Electricians and pipe fitters hang trays, pipes and machines from 41 mm strut channel that is already on the wall or ceiling. They need a spring channel nut: a threaded fixing that goes in through the open slot at any point, stays where it is put while a bracket is laid over it, and then takes a bolt. They often work on a ladder with one hand free, and no spanner can reach the nut while the bolt is tightened.

The channel is galvanised 12 gauge strut to MFMA-4, in dry buildings, and may run level, upright or overhead. Bolts come in mixed lengths, so their ends stick out behind the nut.

This is a cheap product, bought by the hundred, and cost matters a great deal. We are a general maker of metal fixings, with machining, wire and sheet forming, presswork, welding and assembly. Castings, mouldings, sintered parts, heat treatment and coatings can come from our own lines or from regular suppliers.

| Need | Target or limit |
|---|---|
| Yearly volume | 1,000,000 |
| Channel | Mouth 22.2 mm; lips 2.7 mm thick, turned in 7 mm; at least 35.9 mm between walls; 31.5 mm from floor to lip edges |
| Bolt | 1/2-13 UNC (ASME B1.1), tightened to 68 N m; the thread must still gauge afterwards |
| Bolt end behind the nut | Up to 15 mm |
| Pull-out load | 8.9 kN |
| Slip load along the channel | 6.7 kN |
| Push needed to fit | At most 15 N |
| Hold before bolting | At least 3 times its own weight, in any attitude |
| Adjustment before bolting | Slides 300 mm by hand in a dry channel |
| Mass | At most 60 g |

---

## What loads the nut

The bolt is harder on the nut than the rated loads are. At 68 N m and a torque factor of 0.2, the preload is 68 / (0.2 × 0.0127) = 26.8 kN, three times the 8.9 kN pull-out.

The nut is a short beam. The bolt pulls at its middle and the two lips hold it at 24.9 mm centres (22.2 mouth plus one 2.7 lip). The thread's pull acts about 3.6 mm from the centre on each side, so the lever is 12.45 − 3.6 = 8.85 mm. The hole section then carries:

- Pull-out: 4.45 kN × 8.85 mm = 39 N m.
- Full torque: 13.4 kN × 8.85 mm = 119 N m.

Before bolting, only weight, the spring and the fitter's thumb act.

## Getting in, turning and stopping

The nut has to pass a 22.2 mm mouth and then reach under both lips. A long, narrow nut that enters along the slot and takes a quarter turn does this from the front with one hand. It is 34.5 mm long and 20.1 mm at its widest, which leaves 1.05 mm a side in the mouth.

The corners decide whether it turns and whether it stops.

| Plan shape | Between walls 35.9 mm apart | Result |
|---|---|---|
| Four full corners | Diagonal about 39.2 mm | Jams before it is across |
| Four rounded corners | 34.5 mm at most | Turns, then spins with the bolt |
| Two opposite corners rounded | Leading corners pass, trailing ones catch | Chosen |

The nut clears the walls by 0.7 mm a side. Its full corners meet them at about 95 degrees and hold it against the bolt's friction.

## Where the spring pushes from

| Option | For | Against |
|---|---|---|
| Clip above the nut, resting on the lips | Independent of channel depth | Part of it lies under the bracket and keeps the bracket off the lips |
| Strip spring below | Little wire-end trouble | Needs a bolt hole; a 20 mm strip keeps under 3.7 mm a side, and it needs its own die |
| Coil spring below | Open middle, formed on one machine | Depends on channel depth; tall when free |

I choose the coil. It is 16 mm inside, so a 12.7 mm bolt passes with 1.65 mm a side. The seated nut's underside is 19.2 mm above the floor, so a bolt end 15 mm long still clears the floor by about 4 mm.

## Thick enough for the torque

Inch bar comes in steps, and the hole section chooses between them. At the thread's pitch diameter, 20.1 − 11.4 = 8.7 mm of width is left.

- **9.5 mm bar:** even without countersinks or rounded edges, the plastic modulus is 8.7 × 9.5² / 4 = 196 mm³. At a core yield of 410 MPa, which plain S235 reaches only if quenching hardens it enough, that bears 80 N m. A hard case adds perhaps 25, still short of 119.
- **15.9 mm bar:** strong enough, but 3.2 mm more over about 530 mm² adds 13 g, so the product comes to about 63 g, over the limit.
- **12.7 mm bar:** after all cuts I estimate 286 mm³, so the core bears 117 N m and the case about 25 more, 142 in all. The product weighs about 50 g.

I take 12.7 mm. The countersinks leave about 11.7 mm of thread, or 0.92 diameters. The upper one is 14.3 mm across, so a bolt finds the hole unseen.

## Teeth that bite the lips

Smooth faces are not enough to count on. Bracket and nut each grip the lips, so with friction of 0.10 to 0.15 they hold 2 × 0.10 × 26.8 = 5.4 kN up to 8.0 kN. The need is 6.7 kN, so the nut gets hard teeth that sink into the softer lips.

Two grooves at 25 mm centres take the lips. Each is 4.4 mm wide at the top, 1.8 mm at the floor and 1.5 mm deep. A lip has about 0.8 mm of play a side. At the 95 degree stop the lips run 5 degrees askew, which shifts them 0.7 mm at the ends of the flat top, so they still enter. The sloping walls then square the nut up.

Each groove has nine half-pyramid teeth, leaning on the outer and inner walls in turn, 2.25 mm from one to the next. Their ridges run across the lip and so resist sliding along the channel. The bar's round shoulder leaves the two outermost lower, so seven meet the lip first.

## A soft spring that can be dragged

The wire is 1.0 mm on a 17 mm mean diameter. The free nut stands 45 mm tall and must go down 13.8 mm to pass about 0.5 mm under the lips. The closer-wound upper turn shuts first and takes 2.2 mm. The other 2.2 turns share 11.6 mm at 81,500 × 1⁴ / (8 × 17³ × 2.2) = 0.94 N/mm, which gives 10.9 N. Seated, 0.9 mm higher, the force is 10.1 N. Shear stress is about 510 MPa, and some 13 mm of travel remains before the coil is solid.

Sliding the nut drags the coil sideways, and that limits the number of turns. Nut and floor share the moment, so the foot tips once friction × 20.4 mm of height, plus the coil's sideways give, passes the foot's 17 mm. I estimate the give from the coil's bending and shear under its own thrust:

- **3.45 turns, at about the same force:** 12 mm of give at a friction of 0.24, and 0.24 × 20.4 + 12 = 17 mm. Dry zinc, which I take at up to 0.4, would fold it.
- **2.2 turns:** 7.5 mm of give at 0.46, and 0.46 × 20.4 + 7.5 = 17 mm.

I take 2.2 turns. The price is that 1 mm of difference in channel depth changes the force by 0.9 N, against 0.6 N with the taller coil.

The coil is left-handed, so its cut end trails on the floor as the nut turns clockwise. With a right-hand coil it would lead and scrape the zinc.

## Keeping the spring on the nut

A ring groove round the hole, 1.2 mm deep, takes a flat part-turn of the spring. Its outer wall is staked over the wire at two opposite places of 30 degrees, which closes the mouth from 1.3 to 0.75 mm. The stakes lie toward the nut's ends. At the long sides the bar's rounded edge leaves only about 0.7 mm of that wall, too little to fold.

## Making a million a year

| Way to form the nut | Verdict |
|---|---|
| Mill from bar | 18 small teeth leaning two ways, cut one by one: too slow |
| Press and sinter | Forms the teeth, but pores cost ductility where the section must yield at full torque |
| Coin and crop cold from bar | One tool set forms all but the hole and the stakes; chosen |

| Piece | Material | Process | What it asks of the shape |
|---|---|---|---|
| Nut | Mild steel S235, zinc plated | Saw, coin and crop, drill and tap, tumble, case harden, plate | Every form opens along the stroke; grooves have sloping walls; teeth are stubby |
| Spring | Spring steel, galvanised hard-drawn wire | Coil on a wire machine, foot first | One wire, one diameter; after the straight foot only the pitch changes |

The bar is 19.05 × 12.7 mm with round edges, and coining spreads it to 19.5 mm, and to 20.1 mm at the hole. I drill the hole at the tapping station, since a 10.8 mm punch would be thinner than the 12.7 mm it has to pierce. Tapping comes before hardening, while the steel is soft. The tap runs 0.05 mm oversize, because 8 micrometres of zinc takes 4 × 0.008 = 0.032 mm off the pitch diameter. The case is only about 0.1 mm deep, which hardens the teeth but leaves a tough core in the thread and at the stakes. The plated nuts are baked against hydrogen.

Only bar and wire are bought. The fitter supplies the bolt.

## Putting it together

1. Lay the finished nut in a nest, grooves down, with relief under the teeth.
2. Set the spring in the ring groove. Its flat part covers 240 degrees and the stakes span 210, so it may be 15 degrees out either way.
3. Stake both places with one stroke.
4. Check thread, squareness and hold.

## Check against the brief

| Target | Verdict |
|---|---|
| 1,000,000 a year | To be tested: the processes suit the volume, but output and tool life are unproven |
| Channel fit | Met: 1.05 mm a side in the mouth, 0.7 mm when turning |
| 68 N m, thread still gauges | To be tested: 119 N m at a torque factor of 0.2, against an estimated 142 |
| Bolt end of 15 mm | To be tested: about 4 mm to the floor, but a coil left leaning after a slide can use up its 1.65 mm a side and block the bolt; how far it stays over must be measured, and the spring given fewer open turns if it does block |
| Pull-out 8.9 kN | To be tested: alone, 39 N m on about 175 mm³ is 225 MPa, against a 410 MPa core, but a fully tightened bolt already bends the nut harder and part of the pull adds to that, so the test must be at 68 N m |
| Slip 6.7 kN | To be tested: at a friction of 0.10 the teeth must add 1.3 kN to the 5.4, and their bite isn't worked out |
| Push at most 15 N | Met: 10.9 N at the deepest point, 11.4 N overhead with the nut's weight |
| Hold 3 times its weight | Met: 2 × 0.10 × 10.1 = 2.0 N against the 1.5 N needed |
| Slide 300 mm | To be tested: the coil should stand floor friction of about 0.46, against up to 0.4 for dry zinc; a rough channel may still fold it |
| Mass at most 60 g | Met: about 50 g |
| Low cost | Not costed: steel, wire, each process and tool wear must be priced at the yearly volume before release |

Three weak spots remain:

- **Torque margin.** The outer core yields at 68 N m. A core of only 300 MPa would bear 86 + 25 = 111 N m and fail, so each lot needs a core hardness check and a torque test. An oiled bolt, at a torque factor of 0.15, would put 158 N m on the nut, more than it bears. The buyer must say whether such bolts are used; if so, the nut needs a stronger core.
- **Sliding.** I estimate that the coil can fold at floor friction of about 0.46 to 0.54, which a rough floor may reach. There, short moves work; for a long one the fitter would have to turn the nut out and refit it, which misses the 300 mm slide, so that need stays open. Before release, 300 mm slides in dry strut must prove the spring; if it folds, it needs fewer open turns, with the push still within 15 N.
- **Stakes.** The thin case crazes where it is folded. Samples must show that neither it nor the zinc flakes.

design.py (build123d, millimetres) builds the pieces and their assembly, and ends with product, the parts list, where each made piece names the folder of its shop programs. Its other words: bodies: what moves as one, the first standing still; joins: how the copies of a body hold; joints: a tree, each at 0 in the pose drawn; springs: their two ends; order: each copy with the way it comes from, and how far; show: about six seconds of the product at work; stands: false if it is held, hung or bolted down; set: formed after fitting; hosted: borne by the machine named in part_of; part_of: the larger machine; yearly: how many are made in a year; spec: the ratings, loads, sizes and flows of such a product; turn: leaves its place by turning.

FILE: design.py
from build123d import *


# Nut for 1-5/8 inch strut (MFMA-4): it passes the 22.2 mouth and turns between walls 35.9 apart
# The bolt at 68 N m bends it most: 119 N m at the hole, where core and case bear 142; the rated pull-out gives 225 MPa
length, width, thick = 34.5, 19.5, 12.7
bar_w, bar_r = 19.05, 2.7  # 3/4 x 1/2 inch round-edged flat bar, which spreads as it is coined
turn_r = 16.5  # two corners clear the walls; the other two stop the quarter turn
edge_r = 0.6  # roll-over round the cropped ends
flatten = 0.1  # the tools level both faces, which leaves a crease along the shoulders
# Sections from the middle to each end (shoulder radius, swell a side): the bar is fuller at hole and grooves
section_step = 2.1
sections = [(2.9, 0.3), (3, 0.25), (3.3, 0.15), (3.5, 0.05), (3.4, 0), (3.2, 0.1), (3, 0.15), (3.2, 0.05)] + [(3.3, 0)] * 4
thread_d, thread_pitch = 12.7, 25.4 / 13  # 1/2-13 UNC-2B (ASME B1.1)
sink_d = 14.3
under_sink_d, sink_floor_d = 13, 11.2  # both countersinks are coined before the hole is made

# Grooves for the strut's lips, 2.7 thick at 24.9 centres, wide enough to take them with the nut at its stop
groove_centres, groove_w, groove_floor, groove_deep = 25, 4.4, 1.8, 1.5
outer_teeth, inner_teeth, tooth_pitch, tooth_w = 4, 5, 4.5, 1.8  # they lean on the outer and the inner wall in turn

# Left-hand spring with squared ends, at its free length; the strut squeezes it to about three fifths
# Its open turns are few, so that it doesn't fold when the nut is slid along the strut
wire_d, coil_r = 1, 8.5
closed_pitch, open_pitch, lead_pitch = 1.05, 12.7, 3.15
seat_turns = 2 / 3  # the top end lies flat in the nut
coils = [(1, closed_pitch), (2.2, open_pitch), (1.05, lead_pitch), (seat_turns, 0)]  # turns and pitch, from the foot
blend = 0.04  # turns each side of a change of pitch
foot, spring_angle = 4, -150  # straight cut-off, and where it leaves the coil
spring_free = wire_d + sum(turns * pitch for turns, pitch in coils)

# Spring seat in the underside
seat_w, seat_floor, seat_deep = 1.3, 1, 1.2  # ring groove round the hole, whose sloping walls centre the wire
stakes, stake_arc = 2, 30  # its outer wall is folded over the wire on opposite sides of the hole
stake_r, stake_w, stake_deep = 9.3, 0.9, 1  # marks of the chisels, whose sloping faces look toward the wire
stake_gap = 0.75  # what the lugs leave of the groove's mouth
heap_w, heap_h = 1.6, 0.3  # the rest of the metal rises behind the chisels
nut_z = spring_free - seat_deep

# Travel in the strut
lip_height, lip_clear, lip_seat = 31.5, 0.5, 0.4  # floor to lips, gap to turn, lips in the grooves before they are bitten
stop_angle = 95  # the full corners meet the walls
stroke = round(nut_z + thick - lip_height + lip_clear, 1)
seated = stroke - lip_clear - lip_seat
to_solid = round(sum(turns * (pitch - closed_pitch) for turns, pitch in coils))


def make_tooth():
    """Half a pyramid: its ridge falls from the top of one groove wall to the foot of the other."""
    with BuildPart() as tooth:
        with BuildSketch() as base:
            Polygon((0, -groove_floor / 2), (tooth_w / 2, groove_floor / 2), (-tooth_w / 2, groove_floor / 2), align=None)
        loft([base.face(), Vertex(0, groove_w / 2, groove_deep)], ruled=True)
    return tooth.part


def make_body(cropped=True):
    """The bar as it is coined: toothed grooves, countersinks and the spring's seat."""
    with BuildPart() as body:
        # Round-shouldered bar
        for k in range(1 - len(sections), len(sections)):
            shoulder_r, swell = sections[abs(k)]
            with BuildSketch(Plane.XZ.offset(k * section_step)) as section, Locations((0, thick / 2)):
                Rectangle(width + 2 * swell, thick + 2 * flatten)
                fillet(section.vertices().group_by(Axis.Y)[-1], shoulder_r)
                fillet(section.vertices().group_by(Axis.Y)[0], bar_r)
        loft()
        # Ends, each with one turning corner
        if cropped:
            with BuildSketch(Plane.XY.offset(thick / 2)) as plan:
                Rectangle(2 * turn_r, length)
                fillet([v for v in plan.vertices() if v.X * v.Y > 0], turn_r)
            extrude(amount=thick, both=True, mode=Mode.INTERSECT)
            fillet(body.edges(Select.NEW), edge_r)
        # Levelled faces and their countersinks
        for face, d in ((Plane.XY, under_sink_d), (-Plane.XY.offset(thick), sink_d)):
            split(bisect_by=face)
            with Locations(face):
                Cone(d / 2, sink_floor_d / 2, (d - sink_floor_d) / 2,
                     align=(Align.CENTER, Align.CENTER, Align.MIN), mode=Mode.SUBTRACT)
        # Grooves, less their teeth
        with BuildPart(mode=Mode.SUBTRACT):
            with BuildSketch(Plane.YZ), Locations((groove_centres / 2, thick)):
                Polygon((-groove_w / 2, 0), (-groove_floor / 2, -groove_deep),
                        (groove_floor / 2, -groove_deep), (groove_w / 2, 0), align=None)
            extrude(amount=width, both=True)
            for count, turn in ((outer_teeth, 0), (inner_teeth, 180)):
                with Locations((0, groove_centres / 2, thick - groove_deep)), GridLocations(tooth_pitch, 0, count, 1):
                    add(make_tooth(), rotation=(0, 0, turn), mode=Mode.SUBTRACT)
            mirror(about=Plane.XZ)
        # Seat
        with BuildSketch(Plane.YZ), Locations((coil_r, 0)):
            Polygon((-seat_w / 2, 0), (seat_w / 2, 0), (seat_floor / 2, seat_deep), (-seat_floor / 2, seat_deep), align=None)
        revolve(mode=Mode.SUBTRACT)
    return body.part


def make_nut(staked=True):
    with BuildPart() as nut:
        add(make_body())
        Hole(thread_d / 2)
        if staked:
            places = [Plane.YZ.rotated((0, 0, 360 * k / stakes - stake_arc / 2)) for k in range(stakes)]
            rim_r = coil_r + seat_w / 2
            # Lugs and heaps
            with BuildSketch(*places):
                Polygon((rim_r - seat_w + stake_gap, 0), (rim_r, 0), (rim_r, stake_deep), align=None)
                with Locations((coil_r, seat_deep - wire_d / 2)):
                    Circle(wire_d / 2, mode=Mode.SUBTRACT)
                with Locations((stake_r + stake_w, 0)):
                    Polygon((0, 0), (0, -heap_h), (heap_w, 0), align=None)
            revolve(revolution_arc=stake_arc)
            # Chisel marks
            with BuildSketch(*places), Locations((stake_r, 0)):
                Polygon((0, 0), (stake_w, 0), (stake_w, stake_deep), align=None)
            revolve(revolution_arc=stake_arc, mode=Mode.SUBTRACT)
    return nut.part


def make_spring():
    with BuildPart() as spring:
        with BuildLine():
            angle, z = 0, wire_d / 2
            first = last = Line((coil_r, foot, z), (coil_r, 0, z))
            for turns, pitch in coils:
                if pitch:
                    helix = Helix(pitch, turns * pitch, coil_r, center=(0, 0, z), lefthand=True, mode=Mode.PRIVATE)
                    coil = helix.edge().rotate(Axis.Z, angle).trim(blend / turns, 1 - blend / turns)
                else:
                    coil = Pos(Z=z) * CenterArc((0, 0), coil_r, angle - 360 * blend, -360 * (turns - blend), mode=Mode.PRIVATE)
                Spline(last @ 1, coil @ 0, tangents=[last % 1, coil % 0])
                add(coil)
                last, angle, z = coil, angle - 360 * turns, z + turns * pitch
        with BuildSketch(Plane(first @ 0, z_dir=first % 0)):
            Circle(wire_d / 2)
        sweep()
    return spring.part


if __name__ == "__main__":
    assembly = Compound(children=[
        Location((0, 0, nut_z)) * make_nut(),  # Nut-1
        Location((0, 0, 0), spring_angle) * make_spring(),  # Spring-1
    ])

product = {
    "name": "Spring channel nut for strut, 1/2-13",
    "yearly": 1000000,
    "pieces": {
        "Nut": {"folder": "nut", "material": "mild steel S235", "finish": "zinc steel", "set": True},
        # Galvanised hard-drawn wire EN 10270-1 SM
        "Spring": {"folder": "spring", "material": "spring steel", "finish": "zinc steel"},
    },
    "part_of": "strut channel",
    "stands": False,
    # Only the spring's lower end stays down; the whole spring turns with the nut
    "bodies": {"foot": ["Spring-1"], "nut": ["Nut-1"]},
    "joins": [["Nut-1", "Spring-1", "stake"]],
    # The strut's floor seats the spring and preloads it to about 10 N; its walls and lips guide and stop the nut
    "joints": [{"name": "fit", "type": "turn-slide", "on": "foot", "moves": "nut", "at": [0, 0, nut_z],
                "axis": [0, 0, -1], "range": {"slide": [0, to_solid], "turn": [0, stop_angle]}, "hosted": True}],
    "springs": [{"copy": "Spring-1", "from": ["foot", [0, 0, 0]], "to": ["nut", [0, 0, spring_free]]}],
    "order": [{"put": ["Nut-1"]}, {"put": ["Spring-1"], "from": [0, 0, -1], "travel": 10}],
    "show": [
        {"move": {"fit.slide": stroke}, "seconds": 1.5},
        {"move": {"fit.turn": 90}, "seconds": 1},
        {"move": {"fit.slide": seated}, "seconds": 0.5},
        {"move": {"fit.slide": stroke}, "seconds": 0.5},
        {"move": {"fit.turn": 0}, "seconds": 1},
        {"move": {"fit.slide": 0}, "seconds": 1.5},
    ],
    "spec": {
        "size": [length, 20, round(nut_z + thick)],
        "grams": 50,
        "mates": [["Nut-1", "strut nut"], ["Nut-1", "1/2-13"]],
        # Pull-out and slip in 12 gauge strut, and the bolt's preload at 68 N m; the lips bear all three
        "loads": [{"on": "Nut-1", "newtons": 8900, "way": [0, 0, 1]}, {"on": "Nut-1", "newtons": 6700, "way": [1, 0, 0]},
                  {"on": "Nut-1", "newtons": 26800, "way": [0, 0, 1]}],
    },
}
